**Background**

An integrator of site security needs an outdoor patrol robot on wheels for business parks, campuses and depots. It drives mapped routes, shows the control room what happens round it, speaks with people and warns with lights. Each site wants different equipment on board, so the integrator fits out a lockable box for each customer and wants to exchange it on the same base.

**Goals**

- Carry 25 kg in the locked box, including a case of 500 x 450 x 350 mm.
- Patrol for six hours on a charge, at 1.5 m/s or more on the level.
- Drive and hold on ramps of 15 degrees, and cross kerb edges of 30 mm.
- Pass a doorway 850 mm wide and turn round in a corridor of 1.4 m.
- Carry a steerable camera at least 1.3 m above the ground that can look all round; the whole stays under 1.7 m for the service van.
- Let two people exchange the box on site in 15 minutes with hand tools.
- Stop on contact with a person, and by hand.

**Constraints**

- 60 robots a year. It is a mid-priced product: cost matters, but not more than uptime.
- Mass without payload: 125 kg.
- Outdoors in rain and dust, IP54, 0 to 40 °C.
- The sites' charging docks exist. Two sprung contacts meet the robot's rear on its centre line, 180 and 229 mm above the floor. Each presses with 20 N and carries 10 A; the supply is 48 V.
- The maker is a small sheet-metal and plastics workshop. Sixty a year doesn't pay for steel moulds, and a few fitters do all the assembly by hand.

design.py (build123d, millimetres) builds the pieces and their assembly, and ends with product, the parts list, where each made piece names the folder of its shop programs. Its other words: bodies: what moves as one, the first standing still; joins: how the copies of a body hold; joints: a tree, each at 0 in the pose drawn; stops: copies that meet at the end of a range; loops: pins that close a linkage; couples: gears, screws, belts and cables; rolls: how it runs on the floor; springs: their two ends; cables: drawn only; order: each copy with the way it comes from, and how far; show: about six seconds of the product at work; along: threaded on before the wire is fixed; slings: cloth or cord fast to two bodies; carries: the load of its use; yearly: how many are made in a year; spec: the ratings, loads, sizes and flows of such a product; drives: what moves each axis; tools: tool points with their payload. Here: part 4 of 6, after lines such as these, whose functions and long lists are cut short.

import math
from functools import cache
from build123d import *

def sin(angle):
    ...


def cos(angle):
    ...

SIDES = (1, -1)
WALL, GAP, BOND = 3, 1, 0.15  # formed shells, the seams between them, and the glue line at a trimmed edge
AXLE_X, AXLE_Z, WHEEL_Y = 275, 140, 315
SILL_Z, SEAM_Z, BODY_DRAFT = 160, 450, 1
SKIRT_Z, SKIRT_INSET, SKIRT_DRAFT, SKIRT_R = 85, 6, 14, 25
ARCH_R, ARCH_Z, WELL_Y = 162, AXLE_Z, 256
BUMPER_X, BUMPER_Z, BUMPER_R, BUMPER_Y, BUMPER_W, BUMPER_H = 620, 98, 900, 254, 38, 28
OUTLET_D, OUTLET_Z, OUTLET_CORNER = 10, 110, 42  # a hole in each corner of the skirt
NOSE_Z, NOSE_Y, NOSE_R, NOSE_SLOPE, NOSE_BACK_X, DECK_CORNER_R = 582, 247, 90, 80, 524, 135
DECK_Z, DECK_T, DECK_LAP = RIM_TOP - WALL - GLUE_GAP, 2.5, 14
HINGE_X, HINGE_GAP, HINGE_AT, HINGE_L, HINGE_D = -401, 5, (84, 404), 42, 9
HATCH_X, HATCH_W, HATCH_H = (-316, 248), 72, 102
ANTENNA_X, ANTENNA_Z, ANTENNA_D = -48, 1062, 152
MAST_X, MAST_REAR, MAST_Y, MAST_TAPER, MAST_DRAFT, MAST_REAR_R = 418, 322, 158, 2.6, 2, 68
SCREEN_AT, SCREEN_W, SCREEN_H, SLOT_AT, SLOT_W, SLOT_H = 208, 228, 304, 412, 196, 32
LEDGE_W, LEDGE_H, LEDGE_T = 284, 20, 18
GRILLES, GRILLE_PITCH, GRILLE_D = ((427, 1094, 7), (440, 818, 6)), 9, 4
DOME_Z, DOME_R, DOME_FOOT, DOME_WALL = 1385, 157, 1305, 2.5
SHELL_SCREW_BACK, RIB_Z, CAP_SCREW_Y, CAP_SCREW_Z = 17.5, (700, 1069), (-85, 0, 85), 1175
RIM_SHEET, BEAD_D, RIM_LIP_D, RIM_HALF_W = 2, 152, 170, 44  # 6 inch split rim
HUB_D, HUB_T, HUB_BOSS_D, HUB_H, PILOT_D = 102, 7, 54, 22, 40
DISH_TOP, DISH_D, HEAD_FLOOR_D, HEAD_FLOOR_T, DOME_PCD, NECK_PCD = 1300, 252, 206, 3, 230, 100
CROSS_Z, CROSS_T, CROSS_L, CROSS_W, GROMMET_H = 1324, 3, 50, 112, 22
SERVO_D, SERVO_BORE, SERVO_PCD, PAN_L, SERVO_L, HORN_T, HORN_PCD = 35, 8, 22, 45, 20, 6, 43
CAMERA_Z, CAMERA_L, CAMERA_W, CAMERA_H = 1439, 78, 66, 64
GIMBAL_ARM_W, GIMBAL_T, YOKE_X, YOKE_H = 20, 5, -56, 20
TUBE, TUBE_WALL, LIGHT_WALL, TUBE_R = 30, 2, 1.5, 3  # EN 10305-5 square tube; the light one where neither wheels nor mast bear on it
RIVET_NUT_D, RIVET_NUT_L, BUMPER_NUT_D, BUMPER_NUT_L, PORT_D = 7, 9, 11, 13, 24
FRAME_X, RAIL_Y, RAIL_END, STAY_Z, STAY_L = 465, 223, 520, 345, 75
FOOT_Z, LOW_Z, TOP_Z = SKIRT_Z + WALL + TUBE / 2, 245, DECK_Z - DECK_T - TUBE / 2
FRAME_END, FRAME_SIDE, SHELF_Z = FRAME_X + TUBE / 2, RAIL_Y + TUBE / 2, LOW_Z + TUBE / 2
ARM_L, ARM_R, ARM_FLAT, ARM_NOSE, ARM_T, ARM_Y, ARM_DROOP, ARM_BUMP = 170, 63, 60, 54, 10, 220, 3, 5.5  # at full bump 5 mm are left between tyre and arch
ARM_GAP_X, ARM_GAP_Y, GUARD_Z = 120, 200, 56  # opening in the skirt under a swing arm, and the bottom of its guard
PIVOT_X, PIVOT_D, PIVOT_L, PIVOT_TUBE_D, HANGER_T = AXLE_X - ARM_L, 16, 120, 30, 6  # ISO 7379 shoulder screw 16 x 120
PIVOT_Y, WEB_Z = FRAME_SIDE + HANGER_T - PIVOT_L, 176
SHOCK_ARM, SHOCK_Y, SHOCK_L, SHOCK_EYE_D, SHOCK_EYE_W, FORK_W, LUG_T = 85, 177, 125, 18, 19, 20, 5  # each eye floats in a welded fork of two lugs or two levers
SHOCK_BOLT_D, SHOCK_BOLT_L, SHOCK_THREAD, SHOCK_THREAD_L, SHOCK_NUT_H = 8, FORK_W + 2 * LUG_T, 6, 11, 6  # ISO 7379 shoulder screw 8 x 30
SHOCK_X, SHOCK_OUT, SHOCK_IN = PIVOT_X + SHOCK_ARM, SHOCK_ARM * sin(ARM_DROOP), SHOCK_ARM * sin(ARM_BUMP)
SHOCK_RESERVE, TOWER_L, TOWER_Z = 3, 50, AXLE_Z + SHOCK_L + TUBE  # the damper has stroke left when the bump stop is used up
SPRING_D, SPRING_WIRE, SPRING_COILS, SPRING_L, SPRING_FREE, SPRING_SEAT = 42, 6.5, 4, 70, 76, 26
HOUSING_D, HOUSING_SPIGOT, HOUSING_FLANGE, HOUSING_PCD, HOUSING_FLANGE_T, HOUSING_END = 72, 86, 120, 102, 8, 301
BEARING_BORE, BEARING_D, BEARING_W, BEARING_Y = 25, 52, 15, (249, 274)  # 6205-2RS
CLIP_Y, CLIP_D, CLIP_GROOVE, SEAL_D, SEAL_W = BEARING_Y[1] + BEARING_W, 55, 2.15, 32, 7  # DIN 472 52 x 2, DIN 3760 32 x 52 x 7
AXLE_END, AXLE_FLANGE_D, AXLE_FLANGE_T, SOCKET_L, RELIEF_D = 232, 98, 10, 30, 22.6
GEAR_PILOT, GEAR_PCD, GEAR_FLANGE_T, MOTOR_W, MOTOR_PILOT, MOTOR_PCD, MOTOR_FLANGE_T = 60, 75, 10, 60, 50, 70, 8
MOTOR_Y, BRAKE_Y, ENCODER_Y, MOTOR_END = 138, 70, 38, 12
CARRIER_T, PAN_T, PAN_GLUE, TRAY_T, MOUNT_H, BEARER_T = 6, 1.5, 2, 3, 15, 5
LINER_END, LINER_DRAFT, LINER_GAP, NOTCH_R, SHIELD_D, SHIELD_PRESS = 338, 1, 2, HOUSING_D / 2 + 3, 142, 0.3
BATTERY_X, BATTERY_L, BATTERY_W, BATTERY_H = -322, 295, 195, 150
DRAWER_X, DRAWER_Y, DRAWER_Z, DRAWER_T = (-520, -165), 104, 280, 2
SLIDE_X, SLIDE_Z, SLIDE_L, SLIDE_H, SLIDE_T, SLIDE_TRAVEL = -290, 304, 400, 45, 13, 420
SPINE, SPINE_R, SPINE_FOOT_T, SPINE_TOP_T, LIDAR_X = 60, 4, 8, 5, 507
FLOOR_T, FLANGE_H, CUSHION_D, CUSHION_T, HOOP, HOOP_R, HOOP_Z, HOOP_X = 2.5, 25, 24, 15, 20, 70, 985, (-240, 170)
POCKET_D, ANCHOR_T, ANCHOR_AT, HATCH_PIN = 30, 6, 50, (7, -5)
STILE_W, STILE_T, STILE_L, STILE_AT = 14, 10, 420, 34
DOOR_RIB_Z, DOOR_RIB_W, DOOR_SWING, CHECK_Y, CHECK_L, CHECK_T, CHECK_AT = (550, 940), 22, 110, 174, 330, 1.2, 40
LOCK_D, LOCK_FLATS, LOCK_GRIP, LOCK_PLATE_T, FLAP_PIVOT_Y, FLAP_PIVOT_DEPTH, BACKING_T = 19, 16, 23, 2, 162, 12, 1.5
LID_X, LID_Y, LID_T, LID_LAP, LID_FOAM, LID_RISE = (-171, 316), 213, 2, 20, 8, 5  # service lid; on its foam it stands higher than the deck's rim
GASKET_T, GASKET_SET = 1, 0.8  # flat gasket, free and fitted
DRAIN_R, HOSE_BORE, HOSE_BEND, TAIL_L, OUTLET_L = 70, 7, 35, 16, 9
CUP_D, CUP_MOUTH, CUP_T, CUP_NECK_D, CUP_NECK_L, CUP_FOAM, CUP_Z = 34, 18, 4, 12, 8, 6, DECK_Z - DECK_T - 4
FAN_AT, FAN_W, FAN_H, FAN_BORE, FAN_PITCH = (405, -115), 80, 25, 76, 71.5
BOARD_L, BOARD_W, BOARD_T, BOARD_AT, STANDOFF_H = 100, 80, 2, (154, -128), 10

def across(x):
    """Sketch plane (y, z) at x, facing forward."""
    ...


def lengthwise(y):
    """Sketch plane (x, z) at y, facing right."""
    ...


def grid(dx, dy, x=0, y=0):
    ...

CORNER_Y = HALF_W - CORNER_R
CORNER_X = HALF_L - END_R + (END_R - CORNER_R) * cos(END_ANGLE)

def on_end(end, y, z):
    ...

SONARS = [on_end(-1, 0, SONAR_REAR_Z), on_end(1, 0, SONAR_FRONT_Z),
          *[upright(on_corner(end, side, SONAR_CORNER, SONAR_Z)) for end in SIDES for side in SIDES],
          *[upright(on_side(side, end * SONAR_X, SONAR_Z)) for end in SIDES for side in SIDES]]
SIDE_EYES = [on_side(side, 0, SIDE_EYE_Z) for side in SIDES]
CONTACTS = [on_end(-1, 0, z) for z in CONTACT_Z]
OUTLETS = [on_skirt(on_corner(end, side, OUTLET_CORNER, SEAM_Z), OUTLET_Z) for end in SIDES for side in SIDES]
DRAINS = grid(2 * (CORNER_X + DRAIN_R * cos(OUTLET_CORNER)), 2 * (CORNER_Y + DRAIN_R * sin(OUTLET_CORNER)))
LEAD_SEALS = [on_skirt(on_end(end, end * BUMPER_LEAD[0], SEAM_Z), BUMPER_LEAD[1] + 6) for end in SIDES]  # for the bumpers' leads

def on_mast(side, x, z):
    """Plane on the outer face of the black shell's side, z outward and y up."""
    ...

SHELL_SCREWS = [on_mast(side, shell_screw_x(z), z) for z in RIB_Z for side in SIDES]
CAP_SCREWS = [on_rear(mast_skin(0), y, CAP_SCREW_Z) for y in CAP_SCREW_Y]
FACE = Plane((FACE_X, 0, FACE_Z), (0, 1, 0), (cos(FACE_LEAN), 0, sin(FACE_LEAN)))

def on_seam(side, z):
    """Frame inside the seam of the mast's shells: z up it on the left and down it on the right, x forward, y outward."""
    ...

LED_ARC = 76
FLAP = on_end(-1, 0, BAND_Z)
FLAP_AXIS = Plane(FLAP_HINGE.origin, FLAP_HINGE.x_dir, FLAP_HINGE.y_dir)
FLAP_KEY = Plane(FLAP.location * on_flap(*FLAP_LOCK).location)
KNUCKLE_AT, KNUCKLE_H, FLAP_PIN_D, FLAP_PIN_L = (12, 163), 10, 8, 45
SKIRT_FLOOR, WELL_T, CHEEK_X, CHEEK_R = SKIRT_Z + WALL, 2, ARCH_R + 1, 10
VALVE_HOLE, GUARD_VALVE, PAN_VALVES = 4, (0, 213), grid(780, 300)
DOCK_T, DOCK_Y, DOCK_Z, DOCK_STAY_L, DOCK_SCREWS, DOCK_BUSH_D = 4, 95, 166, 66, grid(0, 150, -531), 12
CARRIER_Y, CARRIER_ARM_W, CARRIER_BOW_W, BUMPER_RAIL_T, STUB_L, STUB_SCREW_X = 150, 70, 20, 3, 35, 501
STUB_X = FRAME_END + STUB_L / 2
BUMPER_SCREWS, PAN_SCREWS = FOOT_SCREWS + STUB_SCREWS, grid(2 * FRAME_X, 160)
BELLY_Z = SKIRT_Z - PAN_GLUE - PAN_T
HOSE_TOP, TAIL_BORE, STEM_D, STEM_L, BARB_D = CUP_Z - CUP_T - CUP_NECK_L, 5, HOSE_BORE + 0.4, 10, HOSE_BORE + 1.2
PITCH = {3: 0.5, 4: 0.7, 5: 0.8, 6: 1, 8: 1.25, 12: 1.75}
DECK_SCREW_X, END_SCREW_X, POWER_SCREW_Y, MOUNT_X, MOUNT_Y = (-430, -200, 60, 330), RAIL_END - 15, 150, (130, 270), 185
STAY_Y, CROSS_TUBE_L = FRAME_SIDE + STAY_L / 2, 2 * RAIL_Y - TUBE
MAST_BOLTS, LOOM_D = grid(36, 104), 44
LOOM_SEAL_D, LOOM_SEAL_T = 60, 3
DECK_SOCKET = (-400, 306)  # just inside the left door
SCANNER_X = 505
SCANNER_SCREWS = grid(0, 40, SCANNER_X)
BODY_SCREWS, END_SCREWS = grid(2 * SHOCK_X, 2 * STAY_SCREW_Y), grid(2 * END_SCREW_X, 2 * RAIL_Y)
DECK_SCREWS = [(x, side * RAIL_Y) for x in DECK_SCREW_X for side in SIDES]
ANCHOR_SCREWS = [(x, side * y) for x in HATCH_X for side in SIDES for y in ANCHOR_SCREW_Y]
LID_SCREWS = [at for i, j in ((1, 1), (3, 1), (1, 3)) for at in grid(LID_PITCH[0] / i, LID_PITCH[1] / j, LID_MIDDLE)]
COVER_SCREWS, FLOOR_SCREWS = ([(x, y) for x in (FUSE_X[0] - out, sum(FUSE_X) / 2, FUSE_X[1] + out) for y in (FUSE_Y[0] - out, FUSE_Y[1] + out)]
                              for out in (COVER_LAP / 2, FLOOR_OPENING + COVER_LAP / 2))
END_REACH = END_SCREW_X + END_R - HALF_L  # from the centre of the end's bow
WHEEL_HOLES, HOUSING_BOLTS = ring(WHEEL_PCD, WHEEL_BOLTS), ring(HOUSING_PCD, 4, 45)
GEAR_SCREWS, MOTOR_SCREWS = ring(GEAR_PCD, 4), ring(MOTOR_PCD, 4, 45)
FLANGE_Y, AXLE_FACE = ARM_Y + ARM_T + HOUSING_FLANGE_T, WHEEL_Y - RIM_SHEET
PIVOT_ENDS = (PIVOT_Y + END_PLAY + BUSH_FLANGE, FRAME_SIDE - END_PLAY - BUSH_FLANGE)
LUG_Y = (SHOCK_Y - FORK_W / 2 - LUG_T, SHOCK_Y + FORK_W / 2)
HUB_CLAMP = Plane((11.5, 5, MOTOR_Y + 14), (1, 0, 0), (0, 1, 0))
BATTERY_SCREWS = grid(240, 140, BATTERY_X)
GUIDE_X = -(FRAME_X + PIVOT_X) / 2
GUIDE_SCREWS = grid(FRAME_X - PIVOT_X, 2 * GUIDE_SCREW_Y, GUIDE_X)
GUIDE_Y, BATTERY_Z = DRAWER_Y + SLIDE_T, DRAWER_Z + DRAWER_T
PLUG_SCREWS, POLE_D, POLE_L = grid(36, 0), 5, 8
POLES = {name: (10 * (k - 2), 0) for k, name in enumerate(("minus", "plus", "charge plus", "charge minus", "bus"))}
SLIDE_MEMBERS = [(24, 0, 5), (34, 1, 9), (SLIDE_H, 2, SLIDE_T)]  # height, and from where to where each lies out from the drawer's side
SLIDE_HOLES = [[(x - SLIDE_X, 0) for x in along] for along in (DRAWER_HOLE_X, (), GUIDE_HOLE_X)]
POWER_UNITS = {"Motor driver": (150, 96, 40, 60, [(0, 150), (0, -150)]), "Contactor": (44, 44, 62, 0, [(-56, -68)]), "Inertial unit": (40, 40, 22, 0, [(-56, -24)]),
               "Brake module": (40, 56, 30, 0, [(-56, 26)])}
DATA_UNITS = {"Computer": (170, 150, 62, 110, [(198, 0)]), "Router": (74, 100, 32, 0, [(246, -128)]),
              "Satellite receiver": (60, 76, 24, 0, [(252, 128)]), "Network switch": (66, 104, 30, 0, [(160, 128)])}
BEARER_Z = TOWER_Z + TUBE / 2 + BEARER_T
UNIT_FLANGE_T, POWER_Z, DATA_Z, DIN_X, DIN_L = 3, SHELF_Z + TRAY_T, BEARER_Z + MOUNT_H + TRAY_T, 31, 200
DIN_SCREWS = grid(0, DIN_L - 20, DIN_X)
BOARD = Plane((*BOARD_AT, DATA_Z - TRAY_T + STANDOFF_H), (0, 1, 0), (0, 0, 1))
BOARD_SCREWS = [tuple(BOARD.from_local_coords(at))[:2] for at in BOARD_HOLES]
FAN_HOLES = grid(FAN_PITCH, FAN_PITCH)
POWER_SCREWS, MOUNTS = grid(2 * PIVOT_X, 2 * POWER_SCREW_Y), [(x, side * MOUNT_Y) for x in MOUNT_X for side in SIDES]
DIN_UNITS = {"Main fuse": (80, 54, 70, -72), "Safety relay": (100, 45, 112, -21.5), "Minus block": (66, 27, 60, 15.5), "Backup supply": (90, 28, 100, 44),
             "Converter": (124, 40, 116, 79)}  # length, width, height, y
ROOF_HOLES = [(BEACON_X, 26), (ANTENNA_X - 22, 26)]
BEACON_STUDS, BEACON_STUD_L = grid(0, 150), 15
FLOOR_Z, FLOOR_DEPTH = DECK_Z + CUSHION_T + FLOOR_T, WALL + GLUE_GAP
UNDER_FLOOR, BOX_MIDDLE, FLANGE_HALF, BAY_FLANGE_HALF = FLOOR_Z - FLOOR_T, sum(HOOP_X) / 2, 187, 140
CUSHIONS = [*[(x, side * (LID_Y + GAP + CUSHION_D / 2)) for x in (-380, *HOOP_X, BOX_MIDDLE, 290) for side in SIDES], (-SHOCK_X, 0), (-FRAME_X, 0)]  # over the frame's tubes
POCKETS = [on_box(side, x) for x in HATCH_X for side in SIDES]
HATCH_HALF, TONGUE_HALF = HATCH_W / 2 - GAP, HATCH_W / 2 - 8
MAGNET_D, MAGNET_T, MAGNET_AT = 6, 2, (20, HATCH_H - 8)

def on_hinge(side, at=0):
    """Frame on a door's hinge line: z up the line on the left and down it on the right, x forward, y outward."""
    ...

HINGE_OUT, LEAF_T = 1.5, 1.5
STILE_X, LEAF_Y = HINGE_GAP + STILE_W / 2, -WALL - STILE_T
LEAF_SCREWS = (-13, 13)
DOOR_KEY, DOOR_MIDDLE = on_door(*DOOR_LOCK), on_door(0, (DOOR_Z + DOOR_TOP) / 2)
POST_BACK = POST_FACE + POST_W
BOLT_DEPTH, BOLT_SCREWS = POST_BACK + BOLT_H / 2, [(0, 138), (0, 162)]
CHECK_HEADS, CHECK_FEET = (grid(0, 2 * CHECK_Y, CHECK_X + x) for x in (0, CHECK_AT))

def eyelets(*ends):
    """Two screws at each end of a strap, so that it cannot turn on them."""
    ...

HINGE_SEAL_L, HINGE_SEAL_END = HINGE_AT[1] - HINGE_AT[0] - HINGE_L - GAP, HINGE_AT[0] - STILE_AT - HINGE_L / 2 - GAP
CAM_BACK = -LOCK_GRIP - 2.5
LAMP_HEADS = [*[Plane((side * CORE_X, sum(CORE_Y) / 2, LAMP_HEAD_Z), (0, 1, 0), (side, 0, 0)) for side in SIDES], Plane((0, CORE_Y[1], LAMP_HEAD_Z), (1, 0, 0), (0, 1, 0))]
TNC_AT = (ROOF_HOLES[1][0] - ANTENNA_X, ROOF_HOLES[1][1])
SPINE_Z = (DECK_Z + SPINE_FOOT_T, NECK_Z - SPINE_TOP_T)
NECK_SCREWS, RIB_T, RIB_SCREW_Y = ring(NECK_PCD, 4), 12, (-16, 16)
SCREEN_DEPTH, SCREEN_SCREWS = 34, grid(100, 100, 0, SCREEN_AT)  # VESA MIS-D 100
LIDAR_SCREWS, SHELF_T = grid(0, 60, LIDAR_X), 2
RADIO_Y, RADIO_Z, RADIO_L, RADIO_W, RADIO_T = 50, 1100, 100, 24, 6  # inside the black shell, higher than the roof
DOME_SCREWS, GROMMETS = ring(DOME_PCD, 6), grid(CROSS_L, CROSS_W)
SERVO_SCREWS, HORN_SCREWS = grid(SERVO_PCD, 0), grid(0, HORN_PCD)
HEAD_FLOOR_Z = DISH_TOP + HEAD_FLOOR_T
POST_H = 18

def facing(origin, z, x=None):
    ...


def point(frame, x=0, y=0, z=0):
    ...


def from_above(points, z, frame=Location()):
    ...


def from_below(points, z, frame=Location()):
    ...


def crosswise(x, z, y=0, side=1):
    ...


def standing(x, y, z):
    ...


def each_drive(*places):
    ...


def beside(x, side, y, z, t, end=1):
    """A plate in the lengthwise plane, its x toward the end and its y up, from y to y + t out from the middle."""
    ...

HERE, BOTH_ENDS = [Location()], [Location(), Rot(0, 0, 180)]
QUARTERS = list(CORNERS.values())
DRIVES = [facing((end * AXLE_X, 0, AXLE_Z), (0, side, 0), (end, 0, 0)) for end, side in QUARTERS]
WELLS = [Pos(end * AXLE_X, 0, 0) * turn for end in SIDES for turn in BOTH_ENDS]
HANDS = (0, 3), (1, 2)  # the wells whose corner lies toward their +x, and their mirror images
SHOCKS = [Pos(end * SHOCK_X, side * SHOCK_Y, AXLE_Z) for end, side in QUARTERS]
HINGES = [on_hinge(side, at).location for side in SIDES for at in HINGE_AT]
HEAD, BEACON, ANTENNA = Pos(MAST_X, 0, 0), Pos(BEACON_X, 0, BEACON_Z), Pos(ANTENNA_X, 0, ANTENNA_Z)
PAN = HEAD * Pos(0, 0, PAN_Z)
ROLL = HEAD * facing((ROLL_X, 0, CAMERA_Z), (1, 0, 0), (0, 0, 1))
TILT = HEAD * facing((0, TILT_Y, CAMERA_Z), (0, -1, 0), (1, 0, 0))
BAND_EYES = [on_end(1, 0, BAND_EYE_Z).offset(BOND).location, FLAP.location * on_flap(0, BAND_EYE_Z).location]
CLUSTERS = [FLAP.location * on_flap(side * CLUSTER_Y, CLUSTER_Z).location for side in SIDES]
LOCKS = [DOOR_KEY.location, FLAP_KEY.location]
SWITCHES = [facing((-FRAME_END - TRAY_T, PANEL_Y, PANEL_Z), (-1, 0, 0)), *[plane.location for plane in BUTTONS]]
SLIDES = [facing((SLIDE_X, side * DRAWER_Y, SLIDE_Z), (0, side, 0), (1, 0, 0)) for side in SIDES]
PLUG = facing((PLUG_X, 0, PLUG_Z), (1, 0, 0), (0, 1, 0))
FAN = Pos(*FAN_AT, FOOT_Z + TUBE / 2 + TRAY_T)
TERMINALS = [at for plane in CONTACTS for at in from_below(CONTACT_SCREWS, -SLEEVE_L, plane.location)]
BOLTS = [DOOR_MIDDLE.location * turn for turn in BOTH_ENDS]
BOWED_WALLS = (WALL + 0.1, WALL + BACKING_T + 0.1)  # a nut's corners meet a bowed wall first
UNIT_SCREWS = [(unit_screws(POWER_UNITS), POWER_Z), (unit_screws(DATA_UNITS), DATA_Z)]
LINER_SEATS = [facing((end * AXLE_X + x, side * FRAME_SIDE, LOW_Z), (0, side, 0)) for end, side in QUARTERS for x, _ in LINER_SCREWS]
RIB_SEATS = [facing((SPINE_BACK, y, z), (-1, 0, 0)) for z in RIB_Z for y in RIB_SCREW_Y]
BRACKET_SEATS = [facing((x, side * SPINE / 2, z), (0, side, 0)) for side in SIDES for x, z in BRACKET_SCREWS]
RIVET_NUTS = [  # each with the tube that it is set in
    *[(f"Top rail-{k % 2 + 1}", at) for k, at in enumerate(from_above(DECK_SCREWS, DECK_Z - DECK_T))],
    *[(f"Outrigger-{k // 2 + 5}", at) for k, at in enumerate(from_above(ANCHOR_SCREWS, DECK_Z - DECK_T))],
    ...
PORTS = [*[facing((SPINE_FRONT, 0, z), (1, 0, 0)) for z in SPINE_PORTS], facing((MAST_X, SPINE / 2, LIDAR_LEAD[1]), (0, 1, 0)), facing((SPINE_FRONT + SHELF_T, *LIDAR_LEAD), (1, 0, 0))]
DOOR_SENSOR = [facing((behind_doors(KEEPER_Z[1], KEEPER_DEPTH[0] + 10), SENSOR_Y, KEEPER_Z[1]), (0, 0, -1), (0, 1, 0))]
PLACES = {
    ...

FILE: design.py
    "Bumper stub": [turn * Pos(STUB_X, end * side * CARRIER_Y, FOOT_Z) for end, turn in zip(SIDES, BOTH_ENDS) for side in SIDES],
    "Post": [standing(end * x, side * RAIL_Y, (LOW_Z + TOP_Z) / 2) for x in (FRAME_X, SHOCK_X) for end, side in QUARTERS],
    "Leg": [standing(end * FRAME_X, side * RAIL_Y, (FOOT_Z + LOW_Z) / 2) for end, side in QUARTERS],
    "Outrigger": [crosswise(x, z, side * STAY_Y, side) for x, z in ((SHOCK_X, STAY_Z), (-SHOCK_X, STAY_Z), *[(x, TOP_Z) for x in HATCH_X]) for side in SIDES],
    "Outer hanger": [beside(end * PIVOT_X, side, FRAME_SIDE, AXLE_Z, HANGER_T) for end, side in QUARTERS],
    "Inner hanger": [beside(end * PIVOT_X, side, PIVOT_Y - HANGER_T, AXLE_Z, HANGER_T) for end, side in QUARTERS],
    "Hanger web": [facing((end * PIVOT_X - side * TUBE_WALL / 2, 0, (WEB_Z + LOW_Z - TUBE / 2) / 2), (side, 0, 0), (0, side, 0)) for end, side in QUARTERS],
    "Shock tower": [crosswise(end * SHOCK_X, TOWER_Z, side * (CROSS_TUBE_L - TOWER_L) / 2) for end, side in QUARTERS],
    "Shock lug": [beside(end * SHOCK_X, side, y, AXLE_Z + SHOCK_L, LUG_T, end) for end, side in QUARTERS for y in LUG_Y],
    "Tray bearer": [Pos(0, side * MOUNT_Y, BEARER_Z - BEARER_T) for side in SIDES],
    "Drain tab": [crosswise(x, CUP_Z - CUP_T - TUBE_WALL, y, side) for (x, y), (_, side) in zip(DRAINS, QUARTERS)],
    "Mast seat": [Pos(MAST_X, 0, DECK_Z - DECK_T - SPINE_FOOT_T)],
    "Scanner plate": [Pos(0, 0, FOOT_Z + TUBE / 2)],
    "Switch panel": [across(-FRAME_END - TRAY_T).location],
    "Plug bracket": [PLUG],
    "Rivet nut": [at for _, at in RIVET_NUTS],
    "Bumper nut": from_below(BUMPER_SCREWS, SKIRT_FLOOR),
    "Buffer nut": from_below(grid(2 * AXLE_X, 2 * RAIL_Y), LOW_Z - TUBE / 2),
    "Bump stop": from_above(grid(2 * AXLE_X, 2 * RAIL_Y), LOW_Z - TUBE / 2),
    "Swing arm": each_drive(Pos(-ARM_L, 0, ARM_Y)),
    "Stop pad": from_above(grid(2 * AXLE_X, 2 * RAIL_Y), AXLE_Z + ARM_FLAT),
    "Shock lever": each_drive(*[Pos(-ARM_L, 0, y) for y in LUG_Y]),
    "Pivot tube": each_drive(Pos(-ARM_L, 0, 0)),
    "Pivot bush": each_drive(Pos(-ARM_L, 0, PIVOT_ENDS[0]), *from_below([(-ARM_L, 0)], PIVOT_ENDS[1])),
    "Pivot bolt": each_drive(Pos(-ARM_L, 0, FRAME_SIDE + HANGER_T)),
    "Pivot nut": each_drive(*from_below([(-ARM_L, 0)], PIVOT_Y - HANGER_T)),
    "Bearing housing": DRIVES,
    "Axle shield": each_drive(Pos(0, 0, WELL_Y + SHIELD_PRESS - WALL)),
    "Axle": DRIVES,
    "Bearing outer": each_drive(*[Pos(0, 0, y) for y in BEARING_Y]),
    "Bearing inner": each_drive(*[Pos(0, 0, y) for y in BEARING_Y]),
    "Inner spacer": DRIVES,
    "Outer spacer": DRIVES,
    "Circlip": each_drive(Pos(0, 0, CLIP_Y)),
    "Lip seal": each_drive(Pos(0, 0, HOUSING_END - SEAL_W)),
    "Locknut": each_drive(Pos(0, 0, BEARING_Y[0])),
    "Gearbox": DRIVES,
    "Gearbox output": DRIVES,
    "Gearbox input": DRIVES,
    "Clamp screw": each_drive(HUB_CLAMP.location),
    "Motor stator": DRIVES,
    "Motor rotor": DRIVES,
    "Motor brake": DRIVES,
    "Motor encoder": DRIVES,
    "Housing bolt": each_drive(*from_above(HOUSING_BOLTS, FLANGE_Y)),
    "Gearbox screw": each_drive(*from_below(GEAR_SCREWS, ARM_Y - GEAR_FLANGE_T)),
    "Motor screw": each_drive(*from_below(MOTOR_SCREWS, MOTOR_Y - MOTOR_FLANGE_T)),
    "Rim half": each_drive(*from_below([(0, 0)], WHEEL_Y), Pos(0, 0, WHEEL_Y)),
    "Tyre": each_drive(Pos(0, 0, WHEEL_Y)),
    "Hub cap": each_drive(Pos(0, 0, WHEEL_Y + RIM_SHEET)),
    "Wheel bolt": each_drive(*from_above(WHEEL_HOLES, WHEEL_Y + RIM_SHEET + HUB_T)),
    "Damper": SHOCKS,
    "Damper rod": SHOCKS,
    "Spring": [at * Pos(0, 0, SPRING_SEAT) for at in SHOCKS],
    "Spring retainer": SHOCKS,
    "Shock bolt": [facing((end * SHOCK_X, side * LUG_Y[0], AXLE_Z + z), (0, -side, 0)) for z in (0, SHOCK_L) for end, side in QUARTERS],
    "Shock nut": [facing((end * SHOCK_X, side * (LUG_Y[1] + LUG_T), AXLE_Z + z), (0, side, 0)) for z in (0, SHOCK_L) for end, side in QUARTERS],
    "Battery guide": [Pos(GUIDE_X, 0, 0) * turn for turn in BOTH_ENDS],
    "Guide screw": from_above(GUIDE_SCREWS, SHELF_Z + TRAY_T),
    "Slide outer": SLIDES,
    "Slide middle": SLIDES,
    "Slide inner": SLIDES,
    "Slide screw": [at for slide in SLIDES for at in from_above(SLIDE_HOLES[2], SLIDE_T + TRAY_T, slide)],
    "Battery drawer": HERE,
    "Battery": [Pos(BATTERY_X, 0, BATTERY_Z)],
    "Battery screw": from_below(BATTERY_SCREWS, DRAWER_Z),
    "Drawer screw": [at for slide in SLIDES for at in from_below(SLIDE_HOLES[0], -DRAWER_T, slide)],
    "Battery plug": [PLUG],
    "Plug pin": from_above(POLES.values(), 0, PLUG),
    "Plug screw": from_above(PLUG_SCREWS, TRAY_T, PLUG),
    "Power tray": [Pos(0, 0, SHELF_Z)],
    "Computer tray": [Pos(0, 0, BEARER_Z + MOUNT_H)],
    "Rubber mount": from_above(MOUNTS, BEARER_Z),
    "Tray screw": from_above(POWER_SCREWS, POWER_Z) + from_above(MOUNTS, DATA_Z),
    "Motor driver": from_above(POWER_UNITS["Motor driver"][-1], POWER_Z),
    "Contactor": from_above(POWER_UNITS["Contactor"][-1], POWER_Z),
    "Inertial unit": from_above(POWER_UNITS["Inertial unit"][-1], POWER_Z),
    "Brake module": from_above(POWER_UNITS["Brake module"][-1], POWER_Z),
    "Computer": from_above(DATA_UNITS["Computer"][-1], DATA_Z),
    "Router": from_above(DATA_UNITS["Router"][-1], DATA_Z),
    "Satellite receiver": from_above(DATA_UNITS["Satellite receiver"][-1], DATA_Z),
    "Network switch": from_above(DATA_UNITS["Network switch"][-1], DATA_Z),
    "Clinch nut": [at for points, z in [*UNIT_SCREWS, (DIN_SCREWS, POWER_Z)] for at in from_below(points, z - TRAY_T)],
    "Unit screw": [at for points, z in UNIT_SCREWS for at in from_above(points, z + UNIT_FLANGE_T)],
    "Fan": [FAN],
    "Fan plate": [FAN * Pos(0, 0, -TRAY_T)],
    "Fan screw": from_above(FAN_HOLES, FAN_H, FAN),
    "Din rail": [Pos(DIN_X, 0, POWER_Z)],
    "Din screw": from_above(DIN_SCREWS, POWER_Z + 1),
    "Main fuse": [Pos(DIN_X, DIN_UNITS["Main fuse"][-1], POWER_Z)],
    "Safety relay": [Pos(DIN_X, DIN_UNITS["Safety relay"][-1], POWER_Z)],
    "Minus block": [Pos(DIN_X, DIN_UNITS["Minus block"][-1], POWER_Z)],
    "Converter": [Pos(DIN_X, DIN_UNITS["Converter"][-1], POWER_Z)],
    "Backup supply": [Pos(DIN_X, DIN_UNITS["Backup supply"][-1], POWER_Z)],
    "Lamp board": [BOARD.location],
    "Standoff": from_above(BOARD_SCREWS, DATA_Z - TRAY_T),
    "Board screw": from_above(BOARD_SCREWS, DATA_Z - TRAY_T + STANDOFF_H + BOARD_T),
    "Main switch": SWITCHES[:1],
    "Reset button": SWITCHES[1:2],
    "Release switch": SWITCHES[2:3],
    "Stop button": SWITCHES[3:],
    "Switch nut": [at * Pos(0, 0, -WALL) for at in SWITCHES],
    "Scanner": [Pos(SCANNER_X, 0, FOOT_Z + TUBE / 2 + TRAY_T)],
    "Scanner screw": from_below(SCANNER_SCREWS, FOOT_Z + TUBE / 2),
    "Skirt": HERE,
    "Belly pan": [Pos(0, 0, BELLY_Z)],
    "Pan bead": [Pos(0, 0, BELLY_Z + PAN_T)],
    "Drain valve": [well * Pos(*GUARD_VALVE, GUARD_Z) for well in WELLS] + from_above(PAN_VALVES, BELLY_Z),
    "Arm guard": WELLS,
    "Guard back": WELLS,
    "Well foot": [WELLS[k] for k in HANDS[0]],
    "Mirrored well foot": [WELLS[k] for k in HANDS[1]],
    "Side seal": BOTH_ENDS,
    "End seal": BOTH_ENDS,
    "Lead seal": [plane.location for plane in LEAD_SEALS],
    "Bumper carrier": [turn * Pos(0, 0, SKIRT_Z - CARRIER_T) for turn in BOTH_ENDS],
    "Bumper rail": [turn * across(BUMPER_X - BUMPER_W).location * Pos(0, SKIRT_Z, 0) for turn in BOTH_ENDS],
    "Bumper": BOTH_ENDS,
    "Bumper spacer": from_above(BUMPER_SCREWS, SKIRT_Z),
    "Bumper screw": from_below(BUMPER_SCREWS, SKIRT_Z - CARRIER_T),
    "Belly spacer": from_above(PAN_SCREWS, BELLY_Z + PAN_T),
    "Belly screw": from_below(PAN_SCREWS, BELLY_Z),
    "Wheel liner": [facing((end * AXLE_X, side * WELL_Y, ARCH_Z), (0, side, 0), (-side, 0, 0)) for end, side in QUARTERS],
    "Liner spacer": LINER_SEATS,
    "Liner screw": [at * Pos(0, 0, WELL_Y + WALL - FRAME_SIDE) for at in LINER_SEATS],
    "Body": HERE,
    "Body bracket": [Pos(end * SHOCK_X, 0, 0) * Rot(0, 0, 90 - 90 * side) for end, side in QUARTERS],
    "End bracket": [facing((end * END_SCREW_X, side * RAIL_Y, 0), (0, 0, 1), (side * RAIL_Y, -end * END_REACH, 0)) for end, side in QUARTERS],
    "Body screw": from_above(BODY_SCREWS, STAY_Z + TUBE / 2 + TRAY_T) + from_above(END_SCREWS, SHELF_Z + TRAY_T),
    "Arch lip": [WELLS[k] * Pos(0, 0, ARCH_Z) for k in HANDS[0]],
    "Mirrored arch lip": [WELLS[k] * Pos(0, 0, ARCH_Z) for k in HANDS[1]],
    "Arch seal": [WELLS[k] * Pos(0, 0, ARCH_Z) for hand in HANDS for k in hand],
    "Scan window": [on_end(1, 0, SILL_Z).location],
    "Front band": HERE,
    "Left tail housing": HERE,
    "Left red lens": HERE,
    "Left amber lens": HERE,
    "Right tail housing": HERE,
    "Right red lens": HERE,
    "Right amber lens": HERE,
    "Tail leds": [Pos(-CORNER_X, side * CORNER_Y, 0) * Rot(0, 0, side * (90 + LED_ARC / 2)) for side in SIDES],
    "Sonar": [plane.location for plane in SONARS],
    "Side camera": [plane.location for plane in SIDE_EYES],
    "Band camera": BAND_EYES,
    "Camera nut": [*[plane.offset(-WALL).location for plane in SIDE_EYES], *[at * Pos(0, 0, -t - seal) for at, t, seal in zip(BAND_EYES, BOWED_WALLS, (BOND, 0))]],
    "Contact": [plane.location for plane in CONTACTS],
    "Contact insulator": [plane.location for plane in CONTACTS],
    "Dock plate": HERE,
    "Dock screw": from_above(DOCK_SCREWS, SHELF_Z + DOCK_T),
    "Contact bush": TERMINALS,
    "Contact sleeve": TERMINALS,
    "Contact lug": TERMINALS[::2],
    "Contact washer": TERMINALS[1::2],
    "Conical washer": [at * Pos(0, 0, 1) for at in TERMINALS],
    "Contact screw": [at * Pos(0, 0, 2) for at in TERMINALS],
    "Flap panel": [FLAP.location],
    "Flap band": [FLAP.location],
    "Flap backing": [FLAP.location],
    "Flap knuckle": [FLAP_AXIS.offset(at).location for at in KNUCKLE_AT],
    "Flap top pivot": [FLAP_AXIS.location],
    "Flap pivot": [FLAP_AXIS.location],
    "Flap keeper": [FLAP_KEY.location],
    "Flap seal": HERE,
    "Flap pin": [FLAP_AXIS.offset(at).location for at in (KNUCKLE_AT[0] + KNUCKLE_H - FLAP_PIN_L, KNUCKLE_AT[1])],
    "Lamp cluster": CLUSTERS,
    "Cluster leds": CLUSTERS,
    "Door lock": LOCKS[:1],
    "Door plug": LOCKS[:1],
    "Flap lock": LOCKS[1:],
    "Flap plug": LOCKS[1:],
    "Lock cam": LOCKS,
    "Cam screw": [at for lock in LOCKS for at in from_below([(0, 0)], CAM_BACK, lock)],
    "Lock plate": [at * Pos(0, 0, -t) for at, t in zip(LOCKS, BOWED_WALLS)],
    "Lock nut": [at * Pos(0, 0, -t - LOCK_PLATE_T) for at, t in zip(LOCKS, BOWED_WALLS)],
    "Deck": [Pos(0, 0, DECK_Z - DECK_T)],
    "Deck bead": HERE,
    "Deck rim": HERE,
    "Nose cap": HERE,
    "Nose back": HERE,
    "Rim seal": HERE,
    "Deck drain": from_above(DRAINS, CUP_Z),
    "Drain seal": from_above(DRAINS, CUP_Z),
    "Drain hose": [facing((end * CORNER_X, side * CORNER_Y, 0), (0, 0, 1), (end * cos(OUTLET_CORNER), side * sin(OUTLET_CORNER), 0)) for end, side in QUARTERS],
    "Hose clip": [at for cup, plane in zip(DRAINS, OUTLETS) for at in (Pos(*cup, HOSE_TOP - GAP), plane.offset(-OUTLET_L - GAP).location)],
    "Drain outlet": [plane.location for plane in OUTLETS],
    "Outlet nut": [plane.offset(-WALL - 0.35).location for plane in OUTLETS],
    "Lid nut": from_below(LID_SCREWS, DECK_Z - DECK_T),
    "Lid spacer": from_above(LID_SCREWS, DECK_Z),
    "Lid gasket": [Pos(0, 0, DECK_Z - (LID_FOAM - LID_RISE) / 2)],
    "Deck lid": [Pos(0, 0, DECK_Z + LID_RISE)],
    "Lid screw": from_above(LID_SCREWS, DECK_Z + LID_RISE + LID_T),
    "Cover nut": from_below(COVER_SCREWS, DECK_Z + LID_RISE) + from_below(FLOOR_SCREWS, UNDER_FLOOR),
    "Cover gasket": [Pos(0, 0, DECK_Z + LID_RISE + LID_T)],
    "Fuse cover": [Pos(0, 0, DECK_Z + LID_RISE + LID_T + GASKET_SET)],
    "Cover screw": from_above(COVER_SCREWS, DECK_Z + LID_RISE + 2 * LID_T + GASKET_SET),
    "Deck screw": from_above(DECK_SCREWS, DECK_Z),
    "Deck socket": [Pos(*DECK_SOCKET, DECK_Z)],
    "Socket nut": [Pos(*DECK_SOCKET, DECK_Z - DECK_T)],
    "Box anchor": [Pos(x, 0, 0) * turn for x in HATCH_X for turn in BOTH_ENDS],
    "Anchor screw": from_above(ANCHOR_SCREWS, DECK_Z + ANCHOR_T),
    "Box cushion": from_above(CUSHIONS, UNDER_FLOOR),
    "Box floor": HERE,
    "Floor cover": [Pos(0, 0, FLOOR_Z)],
    "Floor screw": from_above(FLOOR_SCREWS, FLOOR_Z + LID_T),

    "Box hoop": [Pos(x, 0, 0) for x in HOOP_X],
    "Side bead": [Pos(BOX_MIDDLE, 0, 0) * turn * Pos(-BOX_MIDDLE, 0, 0) for turn in BOTH_ENDS],
    "Front bead": HERE,
    "Rear bead": HERE,
    "Hood": HERE,
    "Left door": HERE,
    "Right door": HERE,
    "Stile": [on_hinge(side, STILE_AT + STILE_L / 2).location * lengthwise(-WALL).location * Pos(way * STILE_X, 0, 0) for way in SIDES for side in SIDES],
    "Hinge fixed": HINGES,
    "Hinge moving": HINGES,
    "Hinge screw": [at * lengthwise(LEAF_Y - LEAF_T).location * Pos(way * STILE_X, z, 0) for way in SIDES for at in HINGES for z in LEAF_SCREWS],
    "Lower door rib": [Pos(0, 0, DOOR_RIB_Z[0] - STILE_T / 2) * Rot(turn, 0, 0) for turn in (0, 180)],
    "Upper door rib": [Pos(0, 0, DOOR_RIB_Z[1] - STILE_T / 2) * Rot(turn, 0, 0) for turn in (0, 180)],
    "Strap anchor": from_above(CHECK_FEET, FLOOR_Z + CHECK_T),
    "Check strap": from_above(CHECK_HEADS, DOOR_RIB_Z[0]),
    "Strap screw": from_above(eyelets(*CHECK_HEADS), DOOR_RIB_Z[0] + CHECK_T),
    "Strap foot screw": from_below(eyelets(*CHECK_FEET), FLOOR_Z - FLOOR_T),
    "Sill seal": HERE,
    "Head seal": HERE,
    "Hinge seal": [on_hinge(side, sum(HINGE_AT) / 2).location for side in SIDES],
    "Hinge end seal": [on_hinge(side, STILE_AT + at).location for side in SIDES for at in (HINGE_SEAL_END / 2, STILE_L - HINGE_SEAL_END / 2)],
    "Door post": [DOOR_MIDDLE.location],
    "Door lip": [DOOR_MIDDLE.location],
    "Bolt case": BOLTS,
    "Shoot bolt": BOLTS,
    "Case screw": [at for bolt in BOLTS for at in from_below(BOLT_SCREWS, -POST_BACK - 3, bolt)],
    "Sill keeper": HERE,
    "Head keeper": HERE,
    "Door sensor": DOOR_SENSOR,
    "Hatch pocket": [plane.location for plane in POCKETS],
    "Hatch": [plane.location for plane in POCKETS],
    "Hatch pin": [plane.location * across(-HATCH_HALF).location * Pos(*HATCH_PIN) for plane in POCKETS],
    "Hatch magnet": [plane.location * Pos(*MAGNET_AT, -WALL - back) for plane in POCKETS for back in (0, MAGNET_T)],
    "Friction washer": [plane.location * across(TONGUE_HALF + GAP).location * Pos(*HATCH_PIN) for plane in POCKETS],
    "Box washer": [plane.location * Pos(0, ANCHOR_AT, 6 - POCKET_D) for plane in POCKETS],
    "Box screw": [plane.location * Pos(0, ANCHOR_AT, 7.6 - POCKET_D) for plane in POCKETS],
    "Beacon foot": HERE,
    "Beacon gasket": [BEACON * Pos(0, 0, -GASKET_SET)],
    "Beacon base": [BEACON],
    "Beacon leds": [BEACON * turn * plane.location for turn in BOTH_ENDS for plane in LAMP_HEADS],
    "Red beacon": [BEACON],
    "Blue beacon": [BEACON * Rot(0, 0, 180)],
    "Beacon nut": from_below(BEACON_STUDS, -6, BEACON),
    "Antenna pad": HERE,
    "Cable seal": [Pos(*ROOF_HOLES[1], ANTENNA_Z)],
    "Antenna screw": from_below([(0, 0)], -3, ANTENNA),
    "Antenna base": [ANTENNA],
    "Antenna dome": [ANTENNA],
    "Antenna plug": [ANTENNA * Pos(*TNC_AT)],
    "Spine": [standing(MAST_X, 0, sum(SPINE_Z) / 2)],
    "Spine foot": [Pos(MAST_X, 0, DECK_Z)],
    "Spine top": [Pos(MAST_X, 0, SPINE_Z[1])],
    "Lidar shelf": HERE,
    "Grommet": PORTS,
    "Loom seal": [Pos(MAST_X, 0, DECK_Z - (DECK_T + LOOM_SEAL_T) / 2)],
    "Mast washer": from_above(MAST_BOLTS, SPINE_Z[0], HEAD),
    "Mast bolt": from_above(MAST_BOLTS, SPINE_Z[0] + 1, HEAD),
    "Lidar": [Pos(LIDAR_X, 0, NOSE_Z + SHELF_T)],
    "Lidar screw": from_below(LIDAR_SCREWS, NOSE_Z),
    "Lower rib": HERE,
    "Upper rib": HERE,
    "Rib screw": [at * Pos(0, 0, RIB_T) for at in RIB_SEATS],
    "Mast back": HERE,
    "Mast front": HERE,
    "Seam lap": [on_seam(side, sum(RIB_Z) / 2).location for side in SIDES],
    "Mast cap": HERE,
    "Cap seal": HERE,
    "Neck collar": HERE,
    "Shell screw": [plane.location for plane in SHELL_SCREWS + CAP_SCREWS],
    "Waist ceiling": HERE,
    "Ledge": [FACE.location * Pos(0, LEDGE_H, 0) * Rot(90, 0, 0)],
    "Screen bracket": [FACE.location * Pos(0, SCREEN_AT, 0) * turn for turn in BOTH_ENDS],
    "Screen": [FACE.location],
    "Screen screw": from_below(SCREEN_SCREWS, -SCREEN_DEPTH - 2, FACE.location),
    "Bracket screw": [at * Pos(0, 0, 2) for at in BRACKET_SEATS],
    "Depth camera": [FACE.location],
    "Speaker": [on_mast(side, *GRILLES[0][:2]).offset(-WALL).location for side in SIDES],
    "Radio antenna": [facing((MAST_REAR + WALL, side * RADIO_Y, RADIO_Z), (1, 0, 0), (0, 0, 1)) for side in SIDES],
    "Vent membrane": [on_mast(side, *GRILLES[1][:2]).offset(-WALL).location for side in SIDES],
    "Neck": [HEAD],
    "Neck screw": from_below(NECK_SCREWS, SPINE_Z[1], HEAD),
    "Dish": [HEAD],
    "Head floor": [HEAD * Pos(0, 0, DISH_TOP)],
    "Dome ring": [HEAD * Pos(0, 0, DISH_TOP)],
    "Dish screw": from_above(NECK_SCREWS, HEAD_FLOOR_Z, HEAD),
    "Dome half": [HEAD * turn * Pos(BOND / 2, 0, DOME_Z + BOND) for turn in BOTH_ENDS],
    "Dome seal": [HEAD * Pos(0, 0, DISH_TOP - GAP)],
    "Dome screw": from_below(DOME_SCREWS, DISH_TOP - 4, HEAD),
    "Gimbal post": from_above(GROMMETS, HEAD_FLOOR_Z, HEAD),
    "Gimbal damper": from_above(GROMMETS, HEAD_FLOOR_Z + POST_H, HEAD),
    "Damper screw": from_above(GROMMETS, HEAD_FLOOR_Z + POST_H + GROMMET_H, HEAD),
    "Gimbal cross": [HEAD * Pos(0, 0, CROSS_Z)],
    "Gimbal arm": [HEAD],
    "Gimbal yoke": [HEAD * Pos(0, 0, CAMERA_Z)],
    "Pan case": [PAN],
    "Pan output": [PAN],
    "Roll case": [ROLL],
    "Roll output": [ROLL * Rot(0, 0, 90)],
    "Tilt case": [TILT],
    "Tilt output": [TILT],
    "Cable bush": [HEAD * Pos(0, 0, CROSS_Z + CROSS_T - GIMBAL_T), PAN, ROLL * Pos(0, 0, -HORN_T - SERVO_L - GIMBAL_T), ROLL, TILT * Pos(0, 0, -HORN_T - SERVO_L - GIMBAL_T)],
    "Camera": [HEAD * Pos(0, 0, CAMERA_Z)],
    "Cross screw": from_below(SERVO_SCREWS, CROSS_Z, HEAD),
    "Gimbal screw": [*from_above(SERVO_SCREWS, GIMBAL_T, PAN), *from_below(SERVO_SCREWS, -HORN_T - SERVO_L - GIMBAL_T, ROLL),
                     *from_above(SERVO_SCREWS, GIMBAL_T, ROLL * Rot(0, 0, 90)), *from_below(SERVO_SCREWS, -HORN_T - SERVO_L - GIMBAL_T, TILT),
                     *from_below(HORN_SCREWS, 0.2 - HORN_T, TILT)],
}


# ---------------------------------------------------------------- what each piece is
def made(folder, material, finish, **more):
    return {"folder": folder, "material": material, "finish": finish, **more}


def bought(name, finish=None, grams=None, threads=None, **more):
    return {key: value for key, value in {"bought": name, "finish": finish, "grams": grams, "threads": threads, **more}.items() if value}


def adhesive(grams):
    return bought("one-part elastic polyurethane adhesive from the cartridge, with primer", RUBBER, grams, material="rubber")


def male(d, z0, z1, pitch=None):
    return [{"male": True, "d": d, "pitch": pitch or PITCH[d], "from": [0, 0, z0], "to": [0, 0, z1]}]


def female(d, z0, z1, at=((0, 0),), pitch=None, on=Plane.XY):
    return [{"male": False, "d": d, "pitch": pitch or PITCH[d], "from": point(on.location, x, y, z0), "to": point(on.location, x, y, z1)} for x, y in at]


STEEL, SHEET_ALU, BAR_ALU = "mild steel S235", "aluminium 5052-H32", "aluminium 6061-T6"
WHITE, BLACK, GRAPHITE, DARK, GLOSS, RUBBER = "#eef0f5 paint", "#1c1c1e paint", "#303134 paint", "#222325 plastic", "#111113 plastic", "black rubber"
MOTOR = "brushless servo motor 48 V 400 W, 1.27 N m at 3000 rpm, 4000 rpm at most, 60 mm frame, with 0.7 N m spring brake (12 V coil) and 1024-line encoder"
GEARBOX = "two-stage planetary gearbox 35:1, 60 mm frame, 50 N m rated, 90 N m peak, splined shaft DIN 5480 16 x 0.8"
DAMPER = "coil-over damper 125 mm with eyes 8 x 19, end buffers and slotted spring retainer"
SLIDE = "telescopic ball slide 45 x 13 x 400, travel 420, 45 kg a pair, synchronised by rack and pinion, locks in and out"
DRAWER_PLUG = "floating drawer plug, four poles of 75 A and a coaxial one for CAN"
SHOOT_BOLT = "shoot bolt 8 mm, throw 24, with a spring detent at both ends"
SEALING = "with an O-ring under its head"
PAN_SERVO = "hollow-shaft servo actuator 35 x 51, 12 V 6 W, 0.5 N m, with encoder and driver"
ROLL_SERVO = "hollow-shaft servo actuator 35 x 26, 12 V 4 W, 0.3 N m, with encoder and driver"
TILT_SERVO = "hollow-shaft servo actuator 35 x 26, flanged, 12 V 4 W, 0.3 N m, with encoder and driver"
LIGHT_BAR, CLUSTER = "LED light bar, red and blue, 12 V 18 W, IP67", "four-LED lamp 12 V 4 W, IP67"
AERIAL, HINGE = "survey GNSS antenna, 5/8-11 UNC", "cranked brass torque hinge 42 mm, 0.7 N m, with stainless pin"
DOOR_CAM_LOCK, FLAP_CAM_LOCK = "cam lock 19 x 16 double-D, black", "cam lock 19 x 16 double-D, chrome"

PIECES = {
    "Top rail": made("top_rail", STEEL, BLACK),
    "Left rail": made("left_rail", STEEL, BLACK),
    "Right rail": made("right_rail", STEEL, BLACK),
    "Cross tube": made("cross_tube", STEEL, BLACK),
    "Tie tube": made("tie_tube", STEEL, BLACK),
    "Tray tube": made("tray_tube", STEEL, BLACK),
    "Plug tube": made("plug_tube", STEEL, BLACK),
    "Battery tube": made("battery_tube", STEEL, BLACK),
    "Dock stay": made("dock_stay", STEEL, BLACK),
    "Foot tube": made("foot_tube", STEEL, BLACK),
    "Bumper stub": made("bumper_stub", STEEL, BLACK),
    "Post": made("post", STEEL, BLACK),
    "Leg": made("leg", STEEL, BLACK),
    "Outrigger": made("outrigger", STEEL, BLACK),
    "Outer hanger": made("outer_hanger", STEEL, BLACK),
    "Inner hanger": made("inner_hanger", STEEL, BLACK),
    "Hanger web": made("hanger_web", STEEL, BLACK),
    "Shock tower": made("shock_tower", STEEL, BLACK),
    "Shock lug": made("shock_lug", STEEL, BLACK),
    "Tray bearer": made("tray_bearer", STEEL, BLACK),
    "Drain tab": made("drain_tab", STEEL, BLACK),
    "Mast seat": made("mast_seat", STEEL, BLACK),
    "Scanner plate": made("scanner_plate", STEEL, BLACK),
    "Switch panel": made("switch_panel", STEEL, BLACK),
    "Plug bracket": made("plug_bracket", STEEL, BLACK),
    "Rivet nut": bought("knurled blind rivet nut M5, flush head", "zinc steel", 1.4, female(5, 0, -RIVET_NUT_L), material=STEEL),
    "Bumper nut": bought("knurled blind rivet nut M8, flush head", "zinc steel", 5, female(8, 0, -BUMPER_NUT_L), material=STEEL),
    "Buffer nut": bought("knurled blind rivet nut M8, flush head", "zinc steel", 5, female(8, 0, -BUMPER_NUT_L), material=STEEL),
    "Bump stop": bought("rubber buffer 30 x 15, 70 Shore A, with an M8 stud", RUBBER, 28, male(8, 0, BUMPER_NUT_L), material="rubber NR"),
    "Swing arm": made("swing_arm", "structural steel S355", BLACK),
    "Stop pad": made("stop_pad", STEEL, BLACK),
    "Shock lever": made("shock_lever", STEEL, BLACK),
    "Pivot tube": made("pivot_tube", "structural steel S355", BLACK),
    "Pivot bush": bought("flanged sintered bronze bush 16 x 20 x 22", "bronze", 22, material="sintered bronze"),
    "Pivot bolt": bought("shoulder screw ISO 7379 16 x 120, M12", "blackened steel", 240, male(12, -PIVOT_L, -PIVOT_L - 18), material="alloy steel 42CrMo4"),
    "Pivot nut": bought("ISO4032 M12"),
    "Bearing housing": made("bearing_housing", BAR_ALU, "aluminium"),
    "Axle shield": made("axle_shield", "rubber EPDM", RUBBER),
    "Axle": made("axle", "alloy steel 42CrMo4", "zinc steel", threads=male(BEARING_BORE, AXLE_END, BEARING_Y[0] - 2, 1.5) + female(6, AXLE_FACE, AXLE_FACE - AXLE_FLANGE_T, WHEEL_HOLES)),
    "Bearing outer": bought("BEARING 6205"),
    "Bearing inner": bought("BEARING 6205"),
    "Inner spacer": made("inner_spacer", "steel C45", "blackened steel"),
    "Outer spacer": made("outer_spacer", "steel C45", "blackened steel"),
    "Circlip": bought("circlip DIN 472 52 x 2", "blackened steel", 8, material="spring steel", flexible=True),
    "Lip seal": bought("shaft seal DIN 3760 32 x 52 x 7 NBR", RUBBER, 14, material="rubber NBR"),
    "Locknut": bought("self-locking slotted shaft nut GUK M25 x 1.5", "zinc steel", 35, female(BEARING_BORE, 0, -9, pitch=1.5), material="steel C45"),
    "Gearbox": bought(GEARBOX, "aluminium", 1000, female(5, MOTOR_Y, MOTOR_Y + 12, MOTOR_SCREWS)),
    "Gearbox output": bought(GEARBOX, "steel", 350),
    "Gearbox input": bought(GEARBOX, "steel", 150, female(4, -5.75, -15, on=HUB_CLAMP)),
    "Clamp screw": bought("ISO4762 M4x12"),
    "Motor stator": bought(MOTOR, BLACK, 900),
    "Motor rotor": bought(MOTOR, "steel", 330),
    "Motor brake": bought(MOTOR, "steel", 300),
    "Motor encoder": bought(MOTOR, "black plastic", 100),
    "Housing bolt": bought("ISO4762 M8x18"),
    "Gearbox screw": bought("ISO4762 M5x20"),
    "Motor screw": bought("ISO4762 M5x16"),
    "Rim half": made("rim_half", "steel DC01", GRAPHITE),
    "Tyre": bought("foam-filled tyre 11 x 4.00-6", RUBBER, 1900, material="rubber NR"),
    "Hub cap": made("hub_cap", BAR_ALU, GRAPHITE),
    "Wheel bolt": bought("ISO4762 M6x20", BLACK),
    "Damper": bought(DAMPER, "aluminium", 150),
    "Damper rod": bought(DAMPER, "chrome", 90),
    "Spring": made("spring", "spring steel", "#c0281e paint"),
    "Spring retainer": bought(DAMPER, "aluminium", 15),
    "Shock bolt": bought("shoulder screw ISO 7379 8 x 30, M6", "blackened steel", 19, male(SHOCK_THREAD, -SHOCK_BOLT_L, -SHOCK_BOLT_L - SHOCK_THREAD_L), material="alloy steel 42CrMo4"),
    "Shock nut": bought("flanged nylon-insert lock nut ISO 7043 M6", "zinc steel", 4, female(SHOCK_THREAD, 0, SHOCK_NUT_H), material="bolt steel 23MnB4"),
    "Battery guide": made("battery_guide", SHEET_ALU, "aluminium"),
    "Guide screw": bought("ISO7380 M5x10"),
    "Slide outer": bought(SLIDE, "zinc steel", 220, female(4, SLIDE_T, SLIDE_MEMBERS[1][2] + 0.1, SLIDE_HOLES[2]), material="steel DC01"),
    "Slide middle": bought(SLIDE, "zinc steel", 160, material="steel DC01"),
    "Slide inner": bought(SLIDE, "zinc steel", 120, female(4, *SLIDE_MEMBERS[0][1:], SLIDE_HOLES[0]), material="steel DC01"),
    "Slide screw": bought("ISO7380 M4x6"),
    "Battery drawer": made("battery_drawer", SHEET_ALU, "aluminium"),
    "Battery": bought("LiFePO4 battery pack 48 V 30 Ah with BMS protection, thermistor and CAN, handle and drawer socket, sealed IP65", "#27457a paint", 16000, female(6, 0, 12, [(x - BATTERY_X, y) for x, y in BATTERY_SCREWS])),
    "Battery screw": bought("ISO7380 M6x12"),
    "Drawer screw": bought("ISO7380 M4x6"),
    "Battery plug": bought(DRAWER_PLUG, "black plastic", 55, female(4, 0, -9, PLUG_SCREWS)),
    "Plug pin": bought(DRAWER_PLUG, "brass", 5, material="brass C360"),
    "Plug screw": bought("ISO4762 M4x10"),
    "Power tray": made("power_tray", SHEET_ALU, "aluminium"),
    "Computer tray": made("computer_tray", SHEET_ALU, "aluminium"),
    "Rubber mount": bought("rubber-metal mount 20 x 15, M5 stud and M5 thread", RUBBER, 14, male(5, 0, -8) + female(5, MOUNT_H, MOUNT_H - 9)),
    "Tray screw": bought("ISO7380 M5x10"),
    "Motor driver": bought("dual servo driver 48 V, 2 x 15 A, 30 A peak, CAN, with safe torque off, inrush limiter and braking resistor", "aluminium", 600),
    "Contactor": bought("DC contactor 48 V 100 A, 12 V coil, mirror contact", "black plastic", 250),
    "Inertial unit": bought("inertial measuring unit 12 V 0.5 W, CAN", "#d06a1a paint", 60),
    "Brake module": bought("four-way brake coil module 12 V, with holding current reduction and fast switch-off", "black plastic", 70),
    "Computer": bought("fanless computer 12 V 40 W with CAN, camera inputs and audio amplifier", GRAPHITE, 1800),
    "Router": bought("5G and Wi-Fi router 12 V 6 W with four SMA antenna sockets", GRAPHITE, 350),
    "Satellite receiver": bought("RTK satellite receiver 12 V 2 W", "aluminium", 150),
    "Network switch": bought("gigabit Ethernet hub, 8 ports, 12 V 4 W", "#27457a paint", 280),
    "Clinch nut": bought("CLINCH M4"),
    "Unit screw": bought("ISO4762 M4x10"),
    "Fan": bought("fan 80 x 80 x 25, 12 V 2 W, 70 m3/h, IP55", "black plastic", 85),
    "Fan plate": made("fan_plate", STEEL, BLACK),
    "Fan screw": bought("ISO4762 M4x30"),
    "Din rail": bought("top hat rail 35 x 7.5 x 200", "zinc steel", 67, material="steel DC01"),
    "Din screw": bought("ISO4762 M4x8"),
    "Main fuse": bought("three-way rail fuse holder, fuses 16 A, 50 A and 10 A, 80 V DC", "white plastic", 190),
    "Safety relay": bought("configurable two-channel safety relay 12 V 2 W for stop buttons, safety edges and scanner, with four safe outputs", "#e6c117 plastic", 280),
    "Minus block": bought("one-pole rail distribution block 125 A, one 35 mm2 and six 16 mm2 terminals", "#27457a plastic", 130),
    "Converter": bought("rail DC converter 48 V to 12 V 240 W", "aluminium", 760),
    "Backup supply": bought("rail backup supply 12 V 3 A with a 20 Wh LiFePO4 store, its protection and thermistor", "#55585e plastic", 300),
    "Lamp board": made("lamp_board", "FR4", "green plastic"),
    "Standoff": bought("STANDOFF M3x10"),
    "Board screw": bought("ISO4762 M3x8"),
    "Main switch": bought("battery isolator switch 48 V 63 A, 22 mm", "#c0281e plastic", 90, male(22, 0, -40, 1)),
    "Reset button": bought("flush push button 22 mm, one make contact, IP65", "#27457a plastic", 30, male(22, 0, -40, 1)),
    "Release switch": bought("key switch 22 mm, two changeover contacts, IP65", "black plastic", 50, male(22, 0, -40, 1)),
    "Stop button": bought("emergency stop button 22 mm, two break contacts, IP65", "#c0281e plastic", 45, male(22, 0, -40, 1)),
    "Switch nut": bought("panel nut M22 x 1", "black plastic", 3, female(22, 0, -4, pitch=1)),
    "Scanner": bought("2D laser scanner 12 V 4 W with two field outputs", "black plastic", 130, female(3, 0, 7, [(0, y) for _, y in SCANNER_SCREWS])),
    "Scanner screw": bought("ISO4762 M3x8"),
    "Skirt": made("skirt", "ABS", DARK),
    "Belly pan": made("belly_pan", SHEET_ALU, BLACK),
    "Pan bead": adhesive(76),
    "Drain valve": bought("silicone umbrella valve 22 mm without preload, for a 4 mm hole", RUBBER, 0.6, material="silicone"),
    "Arm guard": made("arm_guard", SHEET_ALU, BLACK),
    "Guard back": made("guard_back", SHEET_ALU, BLACK),
    "Well foot": made("well_foot", SHEET_ALU, BLACK),
    "Mirrored well foot": made("mirrored_well_foot", SHEET_ALU, BLACK),
    "Side seal": bought("self-adhesive closed-cell EPDM foam tape 6 x 3 x 680", RUBBER, 2, material="foam"),
    "End seal": bought("self-adhesive closed-cell EPDM foam tape 6 x 3 x 1260", RUBBER, 4, material="foam"),
    "Lead seal": bought("sealing grommet for a 10 mm hole in a 3 mm wall and a 4 mm lead, IP67", RUBBER, 1, material="rubber EPDM"),
    "Bumper carrier": made("bumper_carrier", "structural steel S355", BLACK),
    "Bumper rail": made("bumper_rail", STEEL, BLACK),
    "Bumper": bought("safety edge 38 x 28 x 510, EPDM, two-channel contact strip, switches at 6 mm, 18 mm overtravel", RUBBER, 350, material="rubber EPDM"),
    "Bumper spacer": bought("steel spacer 20 x 8.4 x 3", "zinc steel", 6, material=STEEL),
    "Bumper screw": bought("ISO7380 M8x20"),
    "Belly spacer": bought("steel spacer 12 x 5.3 x 5", "zinc steel", 3.5, material=STEEL),
    "Belly screw": bought("ISO7380 M5x16"),
    "Wheel liner": made("wheel_liner", "ABS", DARK),
    "Liner spacer": bought("nylon spacer 12 x 5.3 x 18", "black plastic", 2, material="PA6"),
    "Liner screw": bought("ISO7380 M5x30"),
    "Body": made("body", "ABS", WHITE),
    "Body bracket": made("body_bracket", SHEET_ALU, "aluminium"),
    "End bracket": made("end_bracket", SHEET_ALU, "aluminium"),
    "Body screw": bought("ISO7380 M5x10"),
    "Arch lip": made("arch_lip", "ABS", WHITE),
    "Mirrored arch lip": made("mirrored_arch_lip", "ABS", WHITE),
    "Arch seal": bought("self-adhesive EPDM T-profile seal 30 x 5 x 480", RUBBER, 38, material="rubber EPDM"),
    "Scan window": made("scan_window", "acrylic", GLOSS),
    "Front band": made("front_band", "PC", GLOSS),
    "Left tail housing": made("left_tail_housing", "resin", GLOSS),
    "Left red lens": made("left_red_lens", "resin", "#8c1f18 plastic"),
    "Left amber lens": made("left_amber_lens", "resin", "#b09420 plastic"),
    "Right tail housing": made("right_tail_housing", "resin", GLOSS),
    "Right red lens": made("right_red_lens", "resin", "#8c1f18 plastic"),
    "Right amber lens": made("right_amber_lens", "resin", "#b09420 plastic"),
    "Tail leds": bought("flexible LED panel, red and amber, 12 V 3 W", "black plastic", 30),
    "Sonar": bought("twin-head ultrasonic sensor 12 V 0.2 W, RS-485, IP67", "white plastic", 35),
    "Side camera": bought("fisheye camera 12 V 1 W, bezel 46, IP67", GLOSS, 40, male(24, 0, -26, 1)),
    "Band camera": bought("fisheye camera 12 V 1 W, bezel 42, IP67", GLOSS, 40, male(24, 0, -26, 1)),
    "Camera nut": bought("panel nut M24 x 1", "black plastic", 3, female(24, 0, -4, pitch=1)),
    "Contact": made("contact", "brass C360", "brass"),
    "Contact insulator": made("contact_insulator", "ASA", DARK),
    "Dock plate": made("dock_plate", SHEET_ALU, "aluminium"),
    "Dock screw": bought("ISO7380 M5x12"),
    "Contact bush": bought("nylon insulating bush 8.2 x 12 x 9 with a 16 mm collar", "black plastic", 1.1, material="PA6"),
    "Contact sleeve": bought("brass spacer 8 x 4.3 x 18", "brass", 5.4, material="brass C360"),
    "Contact lug": bought("angled ring terminal M4 for 4 mm2, tinned copper", "zinc steel", 2.5, material="copper"),
    "Contact washer": bought("large washer ISO 7093 4.3 x 12", "zinc steel", 0.8, material=STEEL),
    "Conical washer": bought("conical spring washer DIN 6796 4.3 x 9, screwed flat", "zinc steel", 0.4, material="spring steel"),
    "Contact screw": bought("ISO4762 M4x25"),
    "Flap panel": made("flap_panel", "ABS", WHITE),
    "Flap band": made("flap_band", "ABS", GLOSS),
    "Flap backing": made("flap_backing", SHEET_ALU, "aluminium"),
    "Flap knuckle": made("flap_knuckle", "ASA", DARK),
    "Flap top pivot": made("flap_top_pivot", "ASA", DARK),
    "Flap pivot": made("flap_pivot", "ASA", DARK),
    "Flap keeper": made("flap_keeper", "ASA", DARK),
    "Flap seal": bought("self-adhesive closed-cell EPDM foam tape 3 wide, 730 long", "#a4a6ad foam", 1, material="foam"),
    "Flap pin": bought("ISO2338 8x45"),
    "Lamp cluster": bought(CLUSTER, "#77797d plastic", 90),
    "Cluster leds": bought(CLUSTER, "white plastic", 15),
    "Door lock": bought(DOOR_CAM_LOCK, GRAPHITE, 30, male(LOCK_D - 0.2, 0, -15, 1)),
    "Door plug": bought(DOOR_CAM_LOCK, GRAPHITE, 15, female(5, CAM_BACK + 0.2, CAM_BACK + 10)),
    "Flap lock": bought(FLAP_CAM_LOCK, "chrome", 30, male(LOCK_D - 0.2, 0, -15, 1)),
    "Flap plug": bought(FLAP_CAM_LOCK, "chrome", 15, female(5, CAM_BACK + 0.2, CAM_BACK + 10)),
    "Lock cam": bought("flat lock tongue 54 mm, square hole 7", "zinc steel", 20, material=STEEL),
    "Cam screw": bought("ISO7380 M5x8"),
    "Lock plate": made("lock_plate", STEEL, "zinc steel"),
    "Lock nut": bought("panel nut for a 19 mm cam lock", "zinc steel", 6, female(LOCK_D - 0.2, 0, -4, pitch=1)),
    "Deck": made("deck", SHEET_ALU, GRAPHITE),
    "Deck bead": adhesive(175),
    "Deck rim": made("deck_rim", "ABS", WHITE),
    "Nose cap": made("nose_cap", "resin", WHITE),
